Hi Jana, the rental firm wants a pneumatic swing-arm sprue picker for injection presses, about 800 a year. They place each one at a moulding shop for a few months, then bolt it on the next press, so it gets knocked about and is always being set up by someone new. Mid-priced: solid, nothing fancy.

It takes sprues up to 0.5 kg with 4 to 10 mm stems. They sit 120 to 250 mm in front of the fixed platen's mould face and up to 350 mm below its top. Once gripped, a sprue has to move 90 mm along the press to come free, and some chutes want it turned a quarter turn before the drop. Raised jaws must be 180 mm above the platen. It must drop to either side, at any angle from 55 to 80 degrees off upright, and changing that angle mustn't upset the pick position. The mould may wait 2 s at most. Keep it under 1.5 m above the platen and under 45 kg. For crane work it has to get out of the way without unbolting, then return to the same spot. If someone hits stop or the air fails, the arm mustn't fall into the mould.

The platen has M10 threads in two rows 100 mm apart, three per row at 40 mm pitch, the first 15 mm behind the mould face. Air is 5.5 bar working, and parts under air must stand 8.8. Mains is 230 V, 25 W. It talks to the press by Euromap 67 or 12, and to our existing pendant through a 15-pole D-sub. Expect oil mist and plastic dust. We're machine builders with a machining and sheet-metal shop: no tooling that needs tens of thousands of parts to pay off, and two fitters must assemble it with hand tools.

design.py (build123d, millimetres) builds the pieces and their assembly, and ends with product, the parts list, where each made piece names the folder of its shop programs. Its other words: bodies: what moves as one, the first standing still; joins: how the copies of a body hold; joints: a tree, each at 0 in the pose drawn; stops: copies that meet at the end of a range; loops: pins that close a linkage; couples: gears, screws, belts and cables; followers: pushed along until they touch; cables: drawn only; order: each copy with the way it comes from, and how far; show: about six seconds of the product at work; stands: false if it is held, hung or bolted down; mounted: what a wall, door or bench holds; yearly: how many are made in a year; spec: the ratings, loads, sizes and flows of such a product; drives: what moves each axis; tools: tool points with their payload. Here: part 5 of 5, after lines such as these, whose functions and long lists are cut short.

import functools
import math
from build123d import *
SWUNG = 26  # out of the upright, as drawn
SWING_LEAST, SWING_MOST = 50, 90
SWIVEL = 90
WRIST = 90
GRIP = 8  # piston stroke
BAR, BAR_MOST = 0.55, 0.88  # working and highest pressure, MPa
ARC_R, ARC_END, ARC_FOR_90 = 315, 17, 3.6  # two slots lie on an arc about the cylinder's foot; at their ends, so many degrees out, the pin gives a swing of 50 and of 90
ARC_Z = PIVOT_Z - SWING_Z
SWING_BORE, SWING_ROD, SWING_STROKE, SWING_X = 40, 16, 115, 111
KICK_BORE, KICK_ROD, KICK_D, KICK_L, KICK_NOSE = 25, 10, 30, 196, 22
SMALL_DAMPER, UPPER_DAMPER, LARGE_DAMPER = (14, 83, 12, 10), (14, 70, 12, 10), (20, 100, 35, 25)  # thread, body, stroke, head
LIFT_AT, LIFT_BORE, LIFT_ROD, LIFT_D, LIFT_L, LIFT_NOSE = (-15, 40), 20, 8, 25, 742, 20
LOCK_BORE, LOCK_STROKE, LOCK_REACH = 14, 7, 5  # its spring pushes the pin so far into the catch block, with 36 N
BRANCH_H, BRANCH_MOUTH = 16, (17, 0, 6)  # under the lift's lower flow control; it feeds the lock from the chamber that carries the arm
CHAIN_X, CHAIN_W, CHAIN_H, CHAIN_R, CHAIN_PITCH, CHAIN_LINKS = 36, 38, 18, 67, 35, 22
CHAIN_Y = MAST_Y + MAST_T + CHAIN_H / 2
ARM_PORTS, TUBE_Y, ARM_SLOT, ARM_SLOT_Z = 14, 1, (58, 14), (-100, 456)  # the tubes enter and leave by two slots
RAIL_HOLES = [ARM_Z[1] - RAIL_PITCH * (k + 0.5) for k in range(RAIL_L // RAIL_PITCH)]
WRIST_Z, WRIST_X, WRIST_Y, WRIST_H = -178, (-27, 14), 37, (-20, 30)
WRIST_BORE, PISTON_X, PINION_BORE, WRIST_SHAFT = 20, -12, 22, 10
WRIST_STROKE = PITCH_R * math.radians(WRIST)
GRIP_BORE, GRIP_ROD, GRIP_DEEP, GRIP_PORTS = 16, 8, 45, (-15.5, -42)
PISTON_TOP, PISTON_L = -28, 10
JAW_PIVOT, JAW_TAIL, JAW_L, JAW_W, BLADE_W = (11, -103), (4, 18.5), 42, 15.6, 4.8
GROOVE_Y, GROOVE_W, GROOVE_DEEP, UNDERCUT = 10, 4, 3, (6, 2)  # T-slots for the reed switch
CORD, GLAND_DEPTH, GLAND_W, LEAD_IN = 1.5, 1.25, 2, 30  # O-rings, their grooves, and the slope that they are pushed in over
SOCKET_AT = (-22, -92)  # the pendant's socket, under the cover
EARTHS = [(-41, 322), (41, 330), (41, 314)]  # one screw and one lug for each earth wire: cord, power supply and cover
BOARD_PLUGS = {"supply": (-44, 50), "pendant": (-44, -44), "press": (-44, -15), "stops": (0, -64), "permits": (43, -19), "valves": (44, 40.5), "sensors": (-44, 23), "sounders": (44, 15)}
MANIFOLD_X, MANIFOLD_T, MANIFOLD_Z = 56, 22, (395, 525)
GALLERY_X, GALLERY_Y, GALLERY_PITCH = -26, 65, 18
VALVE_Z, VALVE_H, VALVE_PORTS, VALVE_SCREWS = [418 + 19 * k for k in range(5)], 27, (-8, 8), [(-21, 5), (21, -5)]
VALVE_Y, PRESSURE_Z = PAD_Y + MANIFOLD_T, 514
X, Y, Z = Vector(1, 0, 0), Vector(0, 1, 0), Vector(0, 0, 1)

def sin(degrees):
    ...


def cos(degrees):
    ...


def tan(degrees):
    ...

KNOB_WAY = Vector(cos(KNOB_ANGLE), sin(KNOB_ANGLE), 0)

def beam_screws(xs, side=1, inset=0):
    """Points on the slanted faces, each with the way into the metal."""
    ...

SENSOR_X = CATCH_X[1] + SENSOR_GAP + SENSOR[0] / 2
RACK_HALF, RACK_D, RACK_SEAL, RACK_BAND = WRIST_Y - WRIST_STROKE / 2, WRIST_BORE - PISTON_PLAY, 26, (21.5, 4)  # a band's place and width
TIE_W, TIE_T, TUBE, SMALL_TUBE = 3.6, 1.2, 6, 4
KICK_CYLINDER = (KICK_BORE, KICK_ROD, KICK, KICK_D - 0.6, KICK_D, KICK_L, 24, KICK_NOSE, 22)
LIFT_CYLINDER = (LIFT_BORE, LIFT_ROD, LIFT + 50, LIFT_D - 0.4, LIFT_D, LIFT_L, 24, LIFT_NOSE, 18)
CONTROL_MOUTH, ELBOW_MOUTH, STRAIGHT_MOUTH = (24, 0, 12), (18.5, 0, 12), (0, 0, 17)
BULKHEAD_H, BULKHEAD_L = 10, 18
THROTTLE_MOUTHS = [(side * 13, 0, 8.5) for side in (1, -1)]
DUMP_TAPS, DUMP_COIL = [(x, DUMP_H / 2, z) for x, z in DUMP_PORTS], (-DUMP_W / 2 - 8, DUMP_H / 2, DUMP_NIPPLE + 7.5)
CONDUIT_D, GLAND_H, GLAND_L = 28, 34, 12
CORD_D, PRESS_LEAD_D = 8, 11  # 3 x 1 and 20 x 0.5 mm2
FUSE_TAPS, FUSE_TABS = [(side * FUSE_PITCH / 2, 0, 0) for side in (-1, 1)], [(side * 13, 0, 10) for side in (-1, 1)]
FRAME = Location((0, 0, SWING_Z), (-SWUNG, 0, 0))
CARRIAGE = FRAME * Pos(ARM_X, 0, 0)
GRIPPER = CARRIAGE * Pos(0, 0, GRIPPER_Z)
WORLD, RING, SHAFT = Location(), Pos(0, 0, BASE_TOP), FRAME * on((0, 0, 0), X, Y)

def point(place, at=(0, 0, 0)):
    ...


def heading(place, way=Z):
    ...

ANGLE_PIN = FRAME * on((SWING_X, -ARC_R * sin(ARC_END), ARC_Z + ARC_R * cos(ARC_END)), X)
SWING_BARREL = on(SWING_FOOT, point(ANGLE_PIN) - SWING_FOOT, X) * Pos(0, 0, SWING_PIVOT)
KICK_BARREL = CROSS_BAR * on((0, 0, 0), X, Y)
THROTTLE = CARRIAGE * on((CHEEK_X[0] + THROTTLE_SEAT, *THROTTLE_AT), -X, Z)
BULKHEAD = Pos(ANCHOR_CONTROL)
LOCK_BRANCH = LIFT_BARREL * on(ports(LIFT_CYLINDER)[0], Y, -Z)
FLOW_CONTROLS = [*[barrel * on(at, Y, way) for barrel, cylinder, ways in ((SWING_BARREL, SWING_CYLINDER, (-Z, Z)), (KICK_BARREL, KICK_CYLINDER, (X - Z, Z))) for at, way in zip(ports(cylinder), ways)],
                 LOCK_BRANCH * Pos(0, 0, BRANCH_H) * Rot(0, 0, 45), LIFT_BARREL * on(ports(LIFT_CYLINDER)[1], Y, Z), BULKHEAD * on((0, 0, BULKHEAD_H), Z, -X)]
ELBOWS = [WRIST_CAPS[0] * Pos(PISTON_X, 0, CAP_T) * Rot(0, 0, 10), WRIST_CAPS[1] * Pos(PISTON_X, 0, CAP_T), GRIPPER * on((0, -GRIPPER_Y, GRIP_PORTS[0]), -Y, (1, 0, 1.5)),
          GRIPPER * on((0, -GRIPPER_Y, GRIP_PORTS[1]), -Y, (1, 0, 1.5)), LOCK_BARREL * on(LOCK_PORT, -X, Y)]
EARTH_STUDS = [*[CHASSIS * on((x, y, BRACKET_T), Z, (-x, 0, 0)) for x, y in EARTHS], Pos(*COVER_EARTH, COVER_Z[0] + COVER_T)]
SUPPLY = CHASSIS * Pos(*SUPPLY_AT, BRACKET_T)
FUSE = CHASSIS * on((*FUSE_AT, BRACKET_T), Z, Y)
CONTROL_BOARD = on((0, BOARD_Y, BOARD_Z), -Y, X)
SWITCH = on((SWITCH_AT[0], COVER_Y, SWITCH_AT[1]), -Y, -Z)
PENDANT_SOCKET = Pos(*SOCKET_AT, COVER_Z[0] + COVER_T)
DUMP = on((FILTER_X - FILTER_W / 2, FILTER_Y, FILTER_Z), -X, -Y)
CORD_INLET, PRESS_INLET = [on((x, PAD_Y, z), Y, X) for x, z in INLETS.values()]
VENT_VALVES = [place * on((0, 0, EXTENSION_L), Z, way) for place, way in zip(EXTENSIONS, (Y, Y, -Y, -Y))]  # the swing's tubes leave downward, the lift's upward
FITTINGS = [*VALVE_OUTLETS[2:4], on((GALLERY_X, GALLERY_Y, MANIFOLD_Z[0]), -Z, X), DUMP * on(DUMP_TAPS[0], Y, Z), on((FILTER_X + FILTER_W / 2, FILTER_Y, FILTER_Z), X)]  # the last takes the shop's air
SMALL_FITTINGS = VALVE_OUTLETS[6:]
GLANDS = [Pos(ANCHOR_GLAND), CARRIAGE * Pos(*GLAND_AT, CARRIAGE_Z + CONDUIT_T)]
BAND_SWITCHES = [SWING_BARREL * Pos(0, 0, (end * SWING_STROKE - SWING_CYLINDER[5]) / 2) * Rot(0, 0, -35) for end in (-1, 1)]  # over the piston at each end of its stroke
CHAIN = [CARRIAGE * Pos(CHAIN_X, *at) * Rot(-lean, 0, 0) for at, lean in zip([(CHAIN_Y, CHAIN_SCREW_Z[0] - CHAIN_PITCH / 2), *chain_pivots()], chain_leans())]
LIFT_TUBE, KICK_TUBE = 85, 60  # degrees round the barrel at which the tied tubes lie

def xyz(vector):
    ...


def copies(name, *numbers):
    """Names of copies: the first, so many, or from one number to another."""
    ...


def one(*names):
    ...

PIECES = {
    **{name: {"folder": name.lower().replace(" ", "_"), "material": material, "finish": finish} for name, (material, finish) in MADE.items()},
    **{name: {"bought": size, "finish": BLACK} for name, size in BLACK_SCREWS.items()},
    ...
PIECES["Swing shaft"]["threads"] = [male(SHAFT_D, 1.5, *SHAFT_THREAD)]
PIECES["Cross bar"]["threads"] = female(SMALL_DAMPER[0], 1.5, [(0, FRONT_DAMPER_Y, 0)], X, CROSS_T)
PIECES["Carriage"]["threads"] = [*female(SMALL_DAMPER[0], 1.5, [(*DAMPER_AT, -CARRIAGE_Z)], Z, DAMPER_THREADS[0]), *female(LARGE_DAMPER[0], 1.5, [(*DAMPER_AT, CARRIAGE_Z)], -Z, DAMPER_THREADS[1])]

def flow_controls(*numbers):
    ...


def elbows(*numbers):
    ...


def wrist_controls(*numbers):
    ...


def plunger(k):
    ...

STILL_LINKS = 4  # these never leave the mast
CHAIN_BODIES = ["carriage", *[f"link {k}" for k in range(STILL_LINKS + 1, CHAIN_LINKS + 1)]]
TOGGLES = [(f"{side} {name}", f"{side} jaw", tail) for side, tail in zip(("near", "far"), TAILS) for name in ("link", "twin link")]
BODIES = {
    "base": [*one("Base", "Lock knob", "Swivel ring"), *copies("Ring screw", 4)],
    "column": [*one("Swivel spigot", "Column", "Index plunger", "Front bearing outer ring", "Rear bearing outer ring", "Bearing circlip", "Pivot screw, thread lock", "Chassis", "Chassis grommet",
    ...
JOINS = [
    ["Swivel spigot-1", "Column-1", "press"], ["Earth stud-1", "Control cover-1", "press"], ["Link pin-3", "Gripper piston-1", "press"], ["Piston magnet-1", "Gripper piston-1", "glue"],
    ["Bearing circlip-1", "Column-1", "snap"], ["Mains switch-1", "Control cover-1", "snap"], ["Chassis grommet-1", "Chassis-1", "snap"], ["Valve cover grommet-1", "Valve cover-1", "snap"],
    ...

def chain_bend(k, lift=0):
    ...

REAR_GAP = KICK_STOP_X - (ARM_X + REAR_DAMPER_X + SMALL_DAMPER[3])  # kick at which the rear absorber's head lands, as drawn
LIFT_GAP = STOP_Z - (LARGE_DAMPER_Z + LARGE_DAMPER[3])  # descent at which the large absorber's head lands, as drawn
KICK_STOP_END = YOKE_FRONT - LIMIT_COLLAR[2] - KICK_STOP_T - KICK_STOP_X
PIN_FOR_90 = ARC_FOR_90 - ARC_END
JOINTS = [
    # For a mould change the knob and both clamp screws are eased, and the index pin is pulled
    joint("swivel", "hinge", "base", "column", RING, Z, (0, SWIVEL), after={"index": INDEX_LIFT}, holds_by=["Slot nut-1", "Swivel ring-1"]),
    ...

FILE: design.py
def hose(d, finish, *legs, bend=None):
    """A cable or tube along straight runs with round corners. A leg is a body, a place, and corners in that place."""
    path = [(body, point(place, at)) for body, place, *corners in legs for at in corners]
    runs = [b - a for (_, a), (_, b) in zip(path, path[1:])]
    wants = [0, *[(bend or 3.6 * d) * tan(a.get_angle(b) / 2) for a, b in zip(runs, runs[1:])], 0]
    fits = [min(1, run.length / (a + b + 0.01)) for run, a, b in zip(runs, wants, wants[1:])]
    marks = [(*path[0], runs[0])]
    for k in range(1, len(runs)):
        (body, corner), back = path[k], wants[k] * min(fits[k - 1], fits[k])
        marks += [(body, corner - runs[k - 1].normalized() * back, runs[k - 1]), (body, corner + runs[k].normalized() * back, runs[k])]
    marks.append((*path[-1], runs[-1]))
    marks = [mark for mark, following in zip(marks, marks[1:]) if (mark[1] - following[1]).length > 0.5] + marks[-1:]
    return {"d": d, "finish": finish, "through": [[body, xyz(at), xyz(way.normalized())] for body, at, way in marks]}


def port(body, place, mouth, way, lead):
    """The leg of a tube that leaves a fitting."""
    return body, place, Vector(mouth) - way * 4, Vector(mouth) + way * lead


def into(leg):
    return (*leg[:2], *leg[:1:-1])


def control(body, k, lead):
    return into(port(body, FLOW_CONTROLS[k], CONTROL_MOUTH, X, lead))


def elbow(body, k, lead):
    return into(port(body, ELBOWS[k], ELBOW_MOUTH, X, lead))


def fitting(place, lead=24):
    return port("column", place, STRAIGHT_MOUTH, Z, lead)


def vented(k, lead=24):
    return port("column", VENT_VALVES[k], CONTROL_MOUTH, X, lead)


def fixed(*corners):
    return "column", WORLD, *corners


def carried(*corners):
    return "carriage", CARRIAGE, *corners


def lifted(*corners):
    return "arm", CARRIAGE, *corners


def in_gland(k, *heights):
    x, y = (8.8 * cos(45 * k), 8.8 * sin(45 * k)) if k < 8 else (0, 0)
    return [(x, y, z) for z in heights]


def up_conduit(k):
    return "column", GLANDS[0], *in_gland(k, -66, 5)


def down_conduit(k, depth=46):
    return "carriage", GLANDS[1], *in_gland(k, 5, -depth)


def plug(name, lead=20, off=(0, 0)):
    x, y = BOARD_PLUGS[name][0] + off[0], BOARD_PLUGS[name][1] + off[1]
    return "column", CONTROL_BOARD, (x, y, 9), (x, y, 9 + lead)


def through_column(x, far_x, far_z, out=-98):
    """A lead goes in at the near window, over the two cords, and out at the far one."""
    return fixed((x, out, 329), (x, -40, 329), (far_x, 30, far_z), (far_x, 80, far_z))


def entering(place, end):
    """A cord lies on the floor, is gripped by its gland, and rises inside the column to the near window."""
    x, _, z = point(place)
    return ("base", WORLD, (x + 150, 215 - x, 6), (x + 100, 125 - x, 6)), fixed((x + 62, 123, z - 50), (x, 123, z), (x, 10, z), (end[0], -20, end[2]), end)


def lug(k, lead=18):
    return "column", EARTH_STUDS[k], (12, 0, 3), (12, 0, lead)


def along(barrel, d, angle, *heights):
    """Corners of a tube that is tied to a barrel."""
    return [((d + TUBE + 0.6) / 2 * cos(angle) + barrel[0], (d + TUBE + 0.6) / 2 * sin(angle) + barrel[1], z) for z in heights]


AIR, LEAD, BUNDLE = "#e2e6ea plastic", "black rubber", 10
ARM_LINES, GATHERED = (6, 7, 0, 1), (-63, 52, 37)  # the tubes of wrist and gripper in the conduit, and where their wrap begins
SUPPLY_TERMINALS = [("column", SUPPLY, (32, 7.6 * k, 15), (32, 7.6 * k, 37)) for k in range(-2, 3)]  # L, N, earth, 0 V, +24 V
SWITCH_TABS = [("column", SWITCH, (x, y, -24), (x, y, -36)) for x in (0, 10) for y in (-5.5, 5.5)]
FUSE_TERMINALS = [("column", FUSE, at, (*at[:2], 27)) for at in FUSE_TABS]
CORD_END, PRESS_END, SWITCH_LEAD = (-3, -66, 317), (-16, -72, 317), [(46, -98, 306), (8, -72, 505)]  # where the sheaths end
IN_CHAIN = [(body, place, (0, 0, 0)) for body, place in zip([*CHAIN_BODIES[1:], "arm"], CHAIN[STILL_LINKS + 1:])]
HOSES = [
    # Air: dump valve to manifold, valve 1 to the swing cylinder, valves 2 to 5 into the conduit
    hose(TUBE, AIR, fitting(FITTINGS[3], 12), into(fitting(FITTINGS[2], 12))),
    hose(TUBE, AIR, vented(0, 28), fixed((10, 62, 364), (84, 62, 364), (104, 50, 310)), control("swing cylinder", 0, 40)),

    hose(TUBE, AIR, vented(1, 40), fixed((24, 62, 352), (84, 62, 352), (112, 40, 322)), control("swing cylinder", 1, 40)),
    *[hose(TUBE, AIR, fitting(FITTINGS[k], y - 123), fixed((x, y, VALVE_Z[1]), (x, y, 536)), up_conduit(line)) for k, x, y, line in ((0, 34, 153, 5), (1, 25, 145, 4))],
    hose(TUBE, AIR, vented(3, 26), fixed((14, 148, 542)), up_conduit(2)),
    *[hose(SMALL_TUBE, AIR, fitting(place, 13), fixed((x, 136, z), (x, 136, 536)), up_conduit(line)) for place, x, z, line in zip(SMALL_FITTINGS, (5, 10, -5, 0), (497, 491, 511, 504), ARM_LINES)],
    # The lift's rod side: the flow control on the bracket has its tube toward the valve and its thread toward the cylinder, so it throttles the descent's exhaust and lets the rise's air pass
    hose(TUBE, AIR, vented(2, 52), fixed((-10, 104, 556)), control("column", 6, 28)),
    hose(TUBE, AIR, ("column", BULKHEAD, (0, 0, 4 - BULKHEAD_L), (0, 0, -58)), up_conduit(3)),
    # The conduit bows out behind the frame, with slack for the longest reach at a full swing to either side
    hose(CONDUIT_D, "#1c1c1e rubber", ("column", GLANDS[0], (0, 0, 8), (0, 0, 80)), fixed((-45, 340, 740)), ("frame", WORLD, (-215, 405, 785)), ("carriage", GLANDS[1], (0, 0, 145), (0, 0, 8)), bend=90),
    # Air on the carriage: kick, lift, lock, and the wrapped bundle for wrist and gripper
    hose(TUBE, AIR, down_conduit(5), carried((-62, 62, 42), (-59, 18, 0), (-62, 15, -130)), ("cross bar", FRAME, (-489, 15, -130), (-477, 21, 9)),
         ("cross bar", KICK_BARREL, *along((0, 0), KICK_CYLINDER[3], KICK_TUBE, -48, -144)), control("cross bar", 3, 8), bend=48),
    hose(TUBE, AIR, down_conduit(4), carried((-68, 70, 42), (-60, 26, 0), (-60, 21, -126)), ("cross bar", FRAME, (-485, 21, -126)), control("cross bar", 2, 24), bend=48),
    hose(TUBE, AIR, down_conduit(3), carried((-72, 76, 38), (-68, 58, -12)), control("carriage", 4, 14)),
    hose(TUBE, AIR, down_conduit(2), carried((-62, 66, 38), (-50, 56, 110), *along(LIFT_AT, LIFT_CYLINDER[3], LIFT_TUBE, 180, 570), (LIFT_AT[0] - 20, LIFT_AT[1] + 12, 598)), control("carriage", 5, 10)),
    # The lock hangs on the lift's rod side, behind both flow controls: the arm floats from 1.9 bar there, and the pin leaves it only from 3.5 bar
    hose(SMALL_TUBE, AIR, port("carriage", LOCK_BRANCH, BRANCH_MOUTH, X, 17), carried((-53, 31, -27), (-53, -45, -26)), into(port("carriage", THROTTLE, THROTTLE_MOUTHS[0], X, 22))),
    hose(SMALL_TUBE, AIR, port("carriage", THROTTLE, THROTTLE_MOUTHS[1], -X, 7), elbow("carriage", 4, 7)),
    *[hose(SMALL_TUBE, AIR, down_conduit(line, 48), carried(GATHERED)) for line in ARM_LINES],
    hose(BUNDLE, AIR, carried(GATHERED, (-64, 30, 36), (-64, -58, 44), (CHAIN_X, -112, 46), (CHAIN_X, CHAIN_Y, 135)), *IN_CHAIN,
         lifted((CHAIN_X, CHAIN_Y + 2 * CHAIN_R, 575), (CHAIN_X, TUBE_Y + 3.5, 528), (2, TUBE_Y, 440), (2, TUBE_Y, -82), (25, TUBE_Y, -140), (28, -50, -165), (25, -55, -205)), ("gripper", GRIPPER, (19, -41, 0))),
    hose(SMALL_TUBE, AIR, lifted((27, -30, -156)), elbow("arm", 0, 21)),
    hose(SMALL_TUBE, AIR, lifted((23, TUBE_Y, -135), (32, 20, -170)), elbow("arm", 1, 26)),
    hose(SMALL_TUBE, AIR, ("gripper", GRIPPER, (21, -44, 12)), elbow("gripper", 2, 8)),
    hose(SMALL_TUBE, AIR, ("gripper", GRIPPER, (20, -41, 2)), elbow("gripper", 3, 14)),
]
WIRES = [
    hose(CORD_D, LEAD, *entering(CORD_INLET, CORD_END)),
    hose(2.4, "brown rubber", fixed(CORD_END, (-3, -83, 313), (41, -86, 311)), into(FUSE_TERMINALS[1])),
    hose(2.4, "brown rubber", FUSE_TERMINALS[0], fixed((50, -96, 280), SWITCH_LEAD[0])),
    hose(2.4, "blue rubber", fixed(CORD_END, (-1, -86, 315), (22, -92, 311), (38, -100, 294), SWITCH_LEAD[0])),
    *[hose(2.4, colour, fixed(SWITCH_LEAD[0], (47 - 4 * k, -101, 266 + 8 * k)), into(SUPPLY_TERMINALS[k])) for k, colour in enumerate(("brown rubber", "blue rubber"))],
    hose(2.4, "green rubber", fixed(CORD_END, (-5, -84, 312), (-29, -84, 312)), into(lug(0))),
    hose(2.4, "green rubber", lug(1, 32), into(SUPPLY_TERMINALS[2])),
    # All leads to the cover hang free in service loops, so it comes 180 off before one is taut, and its earth wire is slacker than the live ones. The switch has a sheathed lead of four cores
    hose(7, LEAD, fixed(SWITCH_LEAD[0], (50, -100, 340), (50, -100, 455), (47, -72, 505), SWITCH_LEAD[1])),
    *[hose(2.4, colour, fixed(SWITCH_LEAD[1], (0, -71, 505)), into(tab)) for tab, colour in zip(SWITCH_TABS, 2 * ("brown rubber", "blue rubber"))],
    hose(2.4, "green rubber", lug(2), fixed((12, -77, 308), (-50.5, -77, 308), (-50.5, -70, 251)), into(lug(3, 16))),
    hose(6, LEAD, plug("pendant", 23), fixed((-46, -101, 266), (15, -101, 266), (15, -96, 303), (SOCKET_AT[0], SOCKET_AT[1], 303)), ("column", PENDANT_SOCKET, (0, 0, 7))),
    hose(2.4, LEAD, plug("sounders", 12, (0, -1.5)), fixed((39, -98, 418), (30, -101, 360), (-14, -101, 360), (-14, -100, 390), (-14, -83, 420), (-14, -83, 451), (-14, -92, 451))),
    hose(2.4, LEAD, plug("sounders", 12, (0, 1.5)), fixed((38, -101, 424), (36, -103, 375), (16, -103, 375), (16, -100, 455), (31, -83, 482), (31, -83, 497), (31, -93, 497))),
    *[hose(1.8, colour, SUPPLY_TERMINALS[3 + k], fixed((14, -103.5, 318 + 2.5 * k), (-52.5 + 2 * k, -103.5, 318 + 2.5 * k), (-52.5 + 2 * k, -103.5, 440)), into(plug("supply", 18, (0, 2.5 * k - 1.25))))
      for k, colour in enumerate((LEAD, "red rubber"))],
    # The press's lead is captive; its cores part into sleeves for the stop outputs, the permits and the inputs
    hose(PRESS_LEAD_D, LEAD, *entering(PRESS_INLET, PRESS_END)),
    hose(4, LEAD, fixed(PRESS_END, (-14, -99, 319)), into(plug("stops", 23))),
    hose(5, LEAD, fixed(PRESS_END, (-13, -96, 316), (36, -100, 321), (41, -98, 345)), into(plug("permits", 21))),
    hose(5, LEAD, fixed(PRESS_END, (-18, -92, 318), (-36, -97, 340), (-36, -98, 375)), into(plug("press", 22))),
    *[hose(2.4, LEAD, plug("valves", 8 + 2.5 * k, (0, 5 * k - 12)), fixed((51, -84 - 2.5 * k, 420), (51, -84 - 2.5 * k, 329)), through_column(21 - 2.6 * k, 22 - 2.6 * k, 378, -84 - 2.5 * k),
           fixed((48 - 3 * k, 118, 385), (48 - 3 * k, 128, z - 8), (22, 128, z), (22, 115, z))) for k, z in enumerate(VALVE_Z[::-1])],
    hose(2.4, LEAD, plug("valves", 20.5, (0, 13)), fixed((44, -96.5, 410), (44, -104, 329)), through_column(8, -2, 372, -96.5), fixed((-8, 78, 350), (-4, 84, 320)), ("column", DUMP, *[Vector(DUMP_COIL) + Y * up for up in (24, -1)])),
    hose(5, LEAD, plug("sensors", 18), fixed((-51, -93, 410), (-51, -90, 329)), through_column(-12, 14, 372, -90), fixed((48, 90, 372), (48, 96, 410), (48, 96, 530)), up_conduit(8)),
    hose(2.4, LEAD, plug("sensors", 12, (0, -3)), fixed((-51, -86, 410), (-51, -84, 329)), through_column(-16, 8, 372, -84), fixed((43, 96, 372), (43, 96, 410), (43, 96, 500), (30, 126, PRESSURE_Z), (GALLERY_X, 126, PRESSURE_Z), (GALLERY_X, 114, PRESSURE_Z))),
    *[hose(2.4, LEAD, plug("sensors", 9, (0, -5 - 2.5 * k)), fixed((-51, -83 + 3 * k, 405), (-51, -81 + 3 * k, 329)), through_column(-19 - 2.6 * k, -2 - 3 * k, 358, -81 + 3 * k), fixed((40, 62, 340 - 4 * k), (100, 62, 330 - 4 * k)),
           ("swing cylinder", place, (26, 40, end * 45), (26, 0, end * 32), (26, 0, end * 13))) for k, (place, end) in enumerate(zip(BAND_SWITCHES, (1, -1)))],
    hose(2.4, LEAD, down_conduit(8, 36), carried((-54, 60, 47), (-54, -41, 34), (-54, -41, -60), (-36, -49.5, -89), (SENSOR_X - 4, -49.5, -89))),
    hose(2.4, LEAD, down_conduit(8, 44), carried(GATHERED)),
    hose(2.4, LEAD, ("gripper", GRIPPER, (20, -41, 4), (24, -20, -4), (16, GROOVE_Y, -4), (9.5, GROOVE_Y, PISTON_TOP + 10))),
]


def put(names, way=None, travel=None, **more):
    """A step of the assembly."""
    return {"put": [names] if isinstance(names, str) else names, **({"from": xyz(way), "travel": travel} if way else {}), **more}


def group(name, way, travel, *steps):
    return [{"group": name, "steps": list(steps)}, put(f"@{name}", way, travel)]


ACROSS, UP = heading(FRAME, Y), heading(FRAME, Z)  # the frame's own y and z


def screw_in(names, place, travel=30):
    return put(names, heading(place), travel)


def absorber(k):
    return [f"Shock absorber-{k}", *plunger(k)]


GRIPPER_STEPS = [
    put("Gripper body-1"), put("Rod seal-1", UP, 70), put("Rod bush-1", UP, 70),
    *group("gripper piston", UP, 90, put("Gripper piston-1"), put("Gripper seal-1", UP, 12), put("Gripper wear band-1", UP, 8), put("Piston magnet-1", UP, 8)),
    *group("gripper plug", UP, 25, put("Gripper plug-1"), put("Plug seal-1", -UP, 20)),
    put("Sprue reed switch-1", UP, 45), put("Clamp block-1", UP, 10), put(copies("Gripper screw", 2), UP, 30), put("Link pin-3", X, 20),
    *group("near jaw", -UP, 40, put("Jaw-1"), put("Link pin-1", X, 15)), *group("far jaw", ACROSS, 40, put("Jaw-2"), put("Link pin-2", X, 15)),
    *[put([f"Toggle link-{first + k}", f"Link spacer-{4 - first + k}"], way, 10) for first in (1, 3) for k, way in enumerate((-X, X))],
    put("Side plate-1", -X, 10), put(copies("Side plate screw", 2), -X, 12), put(copies("Jaw pin", 2), X, 25),
    put("Side plate-2", X, 10), put(copies("Side plate screw", 3, 4), X, 12), put(elbows(1), -ACROSS, 10), put(elbows(2, 2), -ACROSS, 30),
]
SEAL_FITTING = WRIST_Y + WRIST_STROKE / 2 + GLAND_W / 2 - RACK_SEAL  # the piston is pushed on until its near groove stands out, so no seal passes the pinion's opening
WRIST_STEPS = [
    put("Wrist body-1"), *group("wrist piston", ACROSS, 80, put("Wrist piston-1"), put("Wrist wear band-1", -ACROSS, 15), put("Wrist wear band-2", ACROSS, 15), put("Wrist piston seal-2", ACROSS, 10)),
    put("Wrist piston seal-1", -ACROSS, 25, aside={copy: xyz(-ACROSS * SEAL_FITTING) for copy in ("Wrist piston-1", "Wrist piston seal-2", *copies("Wrist wear band", 2))}),
    put("Wrist bush-1", -UP, 12), put("Wrist pinion shaft-1", UP, 75), put("Wrist bush-2", UP, 12),
    *[step for k, side in ((1, -1), (2, 1)) for step in (*group(f"wrist cap {k}", side * ACROSS, 10, put(f"Wrist cap-{k}"), put(f"Cap seal-{k}", -side * ACROSS, 5)),
                                                         put(copies("Cap screw", 4 * k - 3, 4 * k), side * ACROSS, 15), put(wrist_controls(k, k), side * ACROSS, 10))],
    *group("gripper", -UP, 25, *GRIPPER_STEPS), put("Clamp plate-1", X, 10), put(copies("Clamp plate screw", 2), X, 20),
]
ARM_STEPS = [
    put("Arm profile-1"), put(copies("Arm grommet", 2), X, 10), put("Guide rail-1", -X, 10), put(copies("Rail screw", len(RAIL_HOLES)), -X, 25), put(copies("Guide block", 2), -UP, 220),
    put("Wrist plate-1", -UP, 10), put(copies("Wrist plate screw", 2), -UP, 25), put("Rod coupling-1", -UP, 12),
    *group("wrist", -UP, 15, *WRIST_STEPS), put("Catch block-1", -ACROSS, 30), put([*copies("Catch screw", 2), "Wrist screw-1"], UP, 55),
]
CARRIAGE_STEPS = [
    put("Carriage-1"), put(["Ball bush-1", "Long ball bush-1"], -X, 95), put("Ball bush-2", X, 55), put(["Bush circlip-1", "Bush circlip-3"], -X, 12), put(["Bush circlip-2", "Bush circlip-4"], X, 12),
    put("Lock throttle-1", -X, 12),
    put(absorber(2), X, 90), put("Absorber nut-2", -X, 50), put("Absorber nut-3", X, 55), put(one("Upper shock absorber", "Upper absorber rod", "Upper absorber cap"), -UP, 80), put("Absorber nut-4", -UP, 30),
    put(one("Large shock absorber", "Large absorber rod", "Large absorber cap", "Large absorber buffer"), UP, 50), put("Large absorber nut-1", UP, 115),
    put("Cylinder flange-1", -UP, 10), put(copies("Flange screw", 2), -UP, 25), put("Conduit plate-1", UP, 10), put(copies("Conduit plate screw", 2), UP, 20),
    put("Conduit gland-2", UP, 15), put("Gland nut-2", -UP, 10), put(one("Lift cylinder", "Lift rod"), UP, 240), put("Lift nose nut-1", -UP, 65), put("Lift rod nut-1", -UP, 20), put("Coupling washer-1", -UP, 15),
    # The arm is laid in from the side with its blocks on the rail; they are screwed down last, so the rail lines them up
    {"group": "arm", "steps": ARM_STEPS}, put("@arm", path=[xyz(-UP * 15), xyz(X * 90)]), put(copies("Block screw", 8), -X, 25),
]
CROSS_BAR_STEPS = [
    put("Cross bar-1"), put(one("Kick cylinder", "Kick rod"), -X, 90), put("Kick nose nut-1", X, 75), put("Kick rod nut-1", X, 20), put(absorber(1), -X, 80), put("Absorber nut-1", -X, 35),
    put(flow_controls(3, 3), UP, 10), put(flow_controls(4, 4), UP, 10), put(copies("Kick tie", 4), in_place="tied"), put(copies("Clamp lever", 2), UP, 35),
]
SWING_CYLINDER_STEPS = [
    put(one("Swing cylinder", "Swing rod")), screw_in(copies("Swing reed switch", 2), BAND_SWITCHES[0] * Rot(0, 90, 0), 10), put(copies("Switch band", 2), in_place="wound"), screw_in("Rod eye nut-1", SWING_BARREL), screw_in(one("Rod eye", "Rod eye ball"), SWING_BARREL),
    screw_in(flow_controls(1), FLOW_CONTROLS[0], 10), screw_in(flow_controls(2, 2), FLOW_CONTROLS[1], 10),
]
ORDER = [
    put("Base-1"), put(copies("Slot nut", 2), Z, 15), put("Swivel ring-1", Z, 10), put(copies("Ring screw", 4), Z, 30), *group("column", Z, 35, put("Column-1"), put("Swivel spigot-1", -Z, 15)),
    *[put(f"Swivel clamp {name}-{k}", path=[[0, 0, rise], xyz(out * 40)]) for name, rise in (("washer", 5), ("screw", 45)) for k, out in ((1, -Y), (2, X))],
    put(one("Index plunger", "Index pin"), Z, 40), put("Lock knob-1", KNOB_WAY, 75),
    *group("swing shaft", -X, 215, put("Swing shaft-1"), put(one("Front bearing outer ring", "Front bearing inner ring"), X, 205)), put("Bearing circlip-1", -X, 80), put("Bearing spacer-1", X, 190),
    put(one("Rear bearing outer ring", "Rear bearing inner ring"), X, 80), put("Shaft lock nut-1", X, 65), put(one("Yoke key", "Crank key"), ACROSS, 10),
    put("Crank-1", X, 35), put("Crank screw-1", ACROSS, 35), put("Yoke-1", -X, 65), put("Yoke screw-1", -ACROSS, 50),
    put("Pin spacer-1", -X, 20), *group("swing cylinder", -Y, 40, *SWING_CYLINDER_STEPS), put("Pivot screw, thread lock-1", X, 60), put("Pin washer-1", X, 10), put("Angle pin-1", X, 75), put("Pin nut-1", -X, 22),
    put(copies("Guide shaft", 2), -X, 30), put(copies("Guide shaft screw", 3, 4), X, 45), put("Limit collar-1", -X, 490), put("Collar screw-1", UP, 12), *group("kick stop", -X, 420, put("Kick stop-1"), put("Kick stop screw-1", UP, 20)),
    *group("carriage", -X, 340, *CARRIAGE_STEPS), *group("cross bar", -X, 200, *CROSS_BAR_STEPS), put("End plate-1", -X, 60), put(copies("Guide shaft screw", 2), -X, 40),
    put("Lock branch-1", -X, 10), put(flow_controls(5, 5), -X, 10), put(flow_controls(6, 6), -X, 10), put(copies("Lift tie", 8), in_place="tied"),
    *group("stroke stop", UP, 380, put("Stroke stop-1"), put("Stop jaw-1", ACROSS, 10), put(copies("Stroke stop screw", 2), -ACROSS, 35)),
    *group("lock", -ACROSS, 25, put("Lock plate-1"), put(one("Lock cylinder", "Lock pin"), -ACROSS, 20), put(copies("Lock cylinder screw", 4), ACROSS, 15), put(elbows(3, 3), -X, 10),
           put("Arm-up proximity switch-1", ACROSS, 10), put(copies("Proximity switch screw", 2), ACROSS, 25)),
    put(copies("Lock plate screw", 2), -ACROSS, 20), put("Chain mast-1", -ACROSS, 15), put(copies("Mast screw", 2), -ACROSS, 15), put("Chain bracket-1", X, 15), put(copies("Bracket screw", 2), X, 12),
    *[put(link, in_place="opened") for link in ("Chain end-1", *copies("Chain link", CHAIN_LINKS), "Chain end-2")], put(copies("Chain screw", 4), -ACROSS, 12),
    put("Beam-1", -ACROSS, 40), put("Beam-2", ACROSS, 40),
    *[put([f"Beam screw-{first + k + 2 * j}" for j in range(3)], heading(FRAME, -beam_screws([0], side)[k][1]), 20) for side, first in ((-1, 1), (1, 7)) for k in (0, 1)],
    put("Press lead gland-1", Y, 12), put("Cord gland-1", Y, 12), put("Filter regulator-1", Y, 15), put(copies("Filter screw", 2), Y, 15), put("Tube fitting-5", X, 10),
    *group("dump valve", -X, 10, put("Dump valve-1"), put(["Tube fitting-4", "Silencer-3"], Z, 10)),
    *group("valves", Y, 20, put("Manifold-1"), put(copies("Impulse valve", 3) + copies("Solenoid valve", 2), Y, 10), put(copies("Valve screw", 10), Y, 35),
           put([*copies("Tube fitting", 2), *copies("Small tube fitting", 4), *copies("Port extension", 4), "Pressure switch-1"], Y, 10),
           put(["Tube fitting-3", *copies("Silencer", 2)], -Z, 10), put("Port plug-1", Z, 10)),
    put(copies("Manifold screw", 4), Y, 35), put(copies("Vent valve", 4), Y, 10),
    *group("conduit bracket", Z, 30, put("Conduit bracket-1"), put(one("Conduit gland", "Bulkhead fitting"), Z, 20), put(one("Gland nut", "Bulkhead nut"), -Z, 20), put(flow_controls(7, 7), Z, 10)),
    put(copies("Conduit bracket screw", 2), Y, 15), *group("valve cover", Y, 110, put("Valve cover-1"), put("Valve cover grommet-1", -Y, 40), put("Top grommet-1", -Y, 55)),
    put(copies("Valve cover screw", 2), -X, 10), put(copies("Valve cover screw", 3, 4), X, 10),
    *group("controls", -Y, 20, put("Chassis-1"), put(copies("Standoff", 6), Y, 12), put("Chassis grommet-1", -Y, 10), put(one("Power supply", "Fuse holder"), -Y, 10),
           put(copies("Power supply screw", 2) + copies("Fuse holder screw", 2), Y, 10)),
    put(copies("Chassis screw", 4), -Y, 12), *[put(copies(name, len(EARTHS)), -Y, 14) for name in ("Earth lock washer", "Earth lug", "Earth screw")], put("Control board-1", -Y, 10), put(copies("Board screw", 6), -Y, 12),
    *group("control cover", -Y, 55, put("Control cover-1"), put("Earth stud-1", -Z, 12), put("Cover nut-1", Z, 5), put("Cover nut-2", -Z, 5), put(one("Mains switch", "Mains switch rocker"), -Y, 30), put(one("Alarm sounder", "Buzzer"), Y, 55), put(copies("Sounder screw", 6), -Y, 10),
           put("Pendant socket-1", path=[[0, 0, 18], [0, 50, 0]]), put(copies("Jack post", 2), -Z, 12), *[put(name, Z, 12) for name in ("Earth lock washer-4", "Earth lug-4", "Earth nut-1")],
           *[put(f"{name}-{k}", way, 10) for k, way in ((1, -Z), (2, Z)) for name in ("Cover angle", "Cover angle screw")], put(copies("Seam sealer", 4), in_place="poured"), put("Cover seal-1", Y, 12)),
    put(copies("Cover screw", 4), -Y, 12),
]


def thrust(bore, rod_d=0):
    return round(BAR * math.pi / 4 * (bore**2 - rod_d**2))


MEAN_LEVER = SWING_STROKE / math.radians(SWING_MOST) / 1000
CRANK_RADIUS = math.hypot(ARC_R * sin(ARC_FOR_90), ARC_Z + ARC_R * cos(ARC_FOR_90)) / 1000


def lift_move(start, end, seconds, **others):
    steps = 6
    lifts = [start + (end - start) * k / steps for k in range(1, steps + 1)]
    return [{"move": {"lift": lift, **{f"chain {k}": round(chain_bend(k, lift) - chain_bend(k), 2) for k in range(STILL_LINKS + 2, CHAIN_LINKS)},
                      **{name: a + (b - a) * (lift - start) / (end - start) for name, (a, b) in others.items()}}, "seconds": seconds / steps, "steady": True} for lift in lifts]


product = {
    "name": "Swing-arm sprue picker robot for injection moulding presses",
    "yearly": 800,
    "pieces": PIECES,
    "bodies": BODIES,
    "joins": JOINS,
    "joints": JOINTS,
    "stops": [{"joint": "swivel", "at": at, "between": ["Swivel clamp screw-1", "Swivel ring-1"]} for at in (0, SWIVEL)]
    + [{"joint": "swing angle", "at": at, "between": ["Angle pin-1", "Crank-1"]} for at in (PIN_FOR_90, 0)]
    + [{"joint": "kick setting", "at": KICK_STOP_END, "between": ["Kick stop-1", "Limit collar-1"]}]
    + [{"joint": f"{name} absorber", "at": at, "between": pair} for name, at, pair in (
        ("front", -SMALL_DAMPER[2], ["Absorber rod-1", "Shock absorber-1"]), ("rear", -SMALL_DAMPER[2], ["Absorber rod-2", "Shock absorber-2"]),
        ("upper", 0, ["Upper absorber rod-1", "Upper shock absorber-1"]), ("lower", -LARGE_DAMPER[2], ["Large absorber buffer-1", "Large shock absorber-1"]))],
    "loops": [{"between": ["swing rod", "angle pin"], "at": xyz(point(ANGLE_PIN)), "axis": xyz(X)}, {"between": [CHAIN_BODIES[-1], "arm"], "at": xyz(point(CHAIN[-1])), "axis": xyz(X)},
              *[{"between": [link, jaw], "at": xyz(point(GRIPPER, tail)), "axis": xyz(X)} for link, jaw, tail in TOGGLES]],
    "couples": [{"follows": "wrist", "drive": "wrist stroke", "ratio": -WRIST / WRIST_STROKE, "between": ["Wrist pinion shaft-1", "Wrist piston-1"]}],
    "followers": [{"joint": f"{name} absorber", "between": [cap_copy, other], "toward": 1} for name, cap_copy, other in (
        ("front", "Absorber cap-1", "Carriage-1"), ("rear", "Absorber cap-2", "Kick stop-1"), ("upper", "Upper absorber cap-1", "Catch block-1"), ("lower", "Large absorber cap-1", "Stroke stop-1"))],
    "drives": [  # at 0.55 MPa; rated is less a tenth for the seals, and for swing, kick and lift on the rod's side
        {"joint": "swing", "by": ["Swing cylinder-1", "Swing rod-1"], "rated": round(0.9 * thrust(SWING_BORE, SWING_ROD) * MEAN_LEVER), "peak": round(thrust(SWING_BORE) * CRANK_RADIUS), "speed": 130},
        {"joint": "kick", "by": ["Kick cylinder-1", "Kick rod-1"], "rated": round(0.9 * thrust(KICK_BORE, KICK_ROD)), "peak": thrust(KICK_BORE), "speed": 400},
        {"joint": "lift", "by": ["Lift cylinder-1", "Lift rod-1"], "rated": round(0.9 * thrust(LIFT_BORE, LIFT_ROD)), "peak": thrust(LIFT_BORE), "speed": 1500},
        {"joint": "wrist stroke", "by": ["Wrist body-1", "Wrist piston-1"], "rated": round(0.9 * thrust(WRIST_BORE)), "peak": thrust(WRIST_BORE), "speed": 47},
        {"joint": "grip", "by": ["Gripper body-1", "Gripper piston-1"], "rated": round(0.9 * thrust(GRIP_BORE)), "peak": thrust(GRIP_BORE), "speed": 80},
    ],
    "tools": [{"on": "Gripper body-1", "at": xyz(point(GRIPPER, (0, 0, JAW_PIVOT[1] - JAW_L + 10))), "payload_kg": 0.5}],
    # Rails: 230 V 0.3 A from the cord through the fuse and the two-pole switch to the power supply; 24 V 1.1 A from it to the board; 5 V 60 mA made on the board.
    # Eleven valve coils (24 V, 0.1 A each, six at once at most) and both sounders each hang on a driver of the board, by the "valves" and "sounders" cables.
    # Swing in, swing out, arm up, sprue present and air pressure reach the controller's inputs by the "sensors" cable; arm up and sprue present pass the conduit.
    # Stop: the pendant's button and the press's stop have two contacts each, one in a channel at 24 V and one in a channel at 0 V. Each channel holds a force-guided relay,
    # the 24 V of all coils passes both relays, and the controller reads both back. A short between the channels trips the fuse; any other leaves one relay to cut, and bars the next reset.
    # The reset button picks up the first relay, and the controller the second when the button is let go, so a stuck button resets nothing.
    # On a stop the valves of swing and lift spring to their closed middles and hold those axes, those of kick, wrist and grip stay as they are,
    # and the dump valve vents the manifold and these three cylinders. Four buttons in the valve cover let out what swing and lift keep. Air returns, softly, only after reset and start.
    # Gate: two more such channels and relays, which don't latch. They cut the ten coils that move something, and leave the air, the grip and the permits as they are.
    # The coil that lowers the arm gets its 24 V through a relay that only the press's mould-open signal or the swung-out switch holds.
    # The press's lead ends in a plug of Euromap 67, or of Euromap 12 with the usual adaptor. In: stop and gate (two channels each), mould open, automatic, ejector back, ejector forward.
    # Out, by contacts for 250 V that lie 6 from all else: stop (two channels), mould area free (a force-guided relay that the arm-up or the swung-out switch holds directly),
    # enable mould close, enable ejector, and without robot. While the picker is switched off, the press takes its own bridging plug.
    # The pendant is a unit of its own, and the cables end at its 15-pole socket, which carries nothing over 24 V.
    "cables": HOSES + WIRES,
    "order": ORDER,
    "show": [
        {"move": {"swing": SWUNG, "swing angle": 0, "lock": LOCK_STROKE, "grip": GRIP}, "seconds": 0.7},
        *lift_move(0, -LIFT_GAP, 0.6),
        {"move": {"kick": REAR_GAP}, "seconds": 0.4},
        {"move": {"grip": 0}, "seconds": 0.3},
        {"move": {"kick": -SMALL_DAMPER[2]}, "seconds": 0.4},
        *lift_move(-LIFT_GAP, 0, 0.6),
        {"move": {"swing": SWUNG - SWING_LEAST, "swing angle": 0}, "seconds": 0.8},
        *lift_move(0, -LIFT_GAP, 0.6, **{"wrist stroke": (0, -WRIST_STROKE)}),
        {"move": {"grip": GRIP}, "seconds": 0.3},
        *lift_move(-LIFT_GAP, 0, 0.6, **{"wrist stroke": (-WRIST_STROKE, 0)}),
        {"move": {"swing": 0, "swing angle": 0, "kick": 0, "lock": 0, "grip": 0}, "seconds": 0.6},
    ],
    "stands": False,
    "mounted": ["Base-1"],
    "spec": {
        "grams": 34000,
        "volts": 230, "watts": 25,
        "mates": [["Manifold-1", "G1/8"], ["Filter regulator-1", "G1/8"]],
        "loads": [{"in": body, "bar": 10 * BAR_MOST} for body in one("Wrist body", "Gripper body", "Manifold")],
        "flows": [{"of": "air", "bar": 10 * BAR, "in": [GALLERY_X, GALLERY_Y, MANIFOLD_Z[0] + 10], "out": [GALLERY_X, VALVE_Y - 2, VALVE_Z[-1]], "bore": 4}],
    },
}
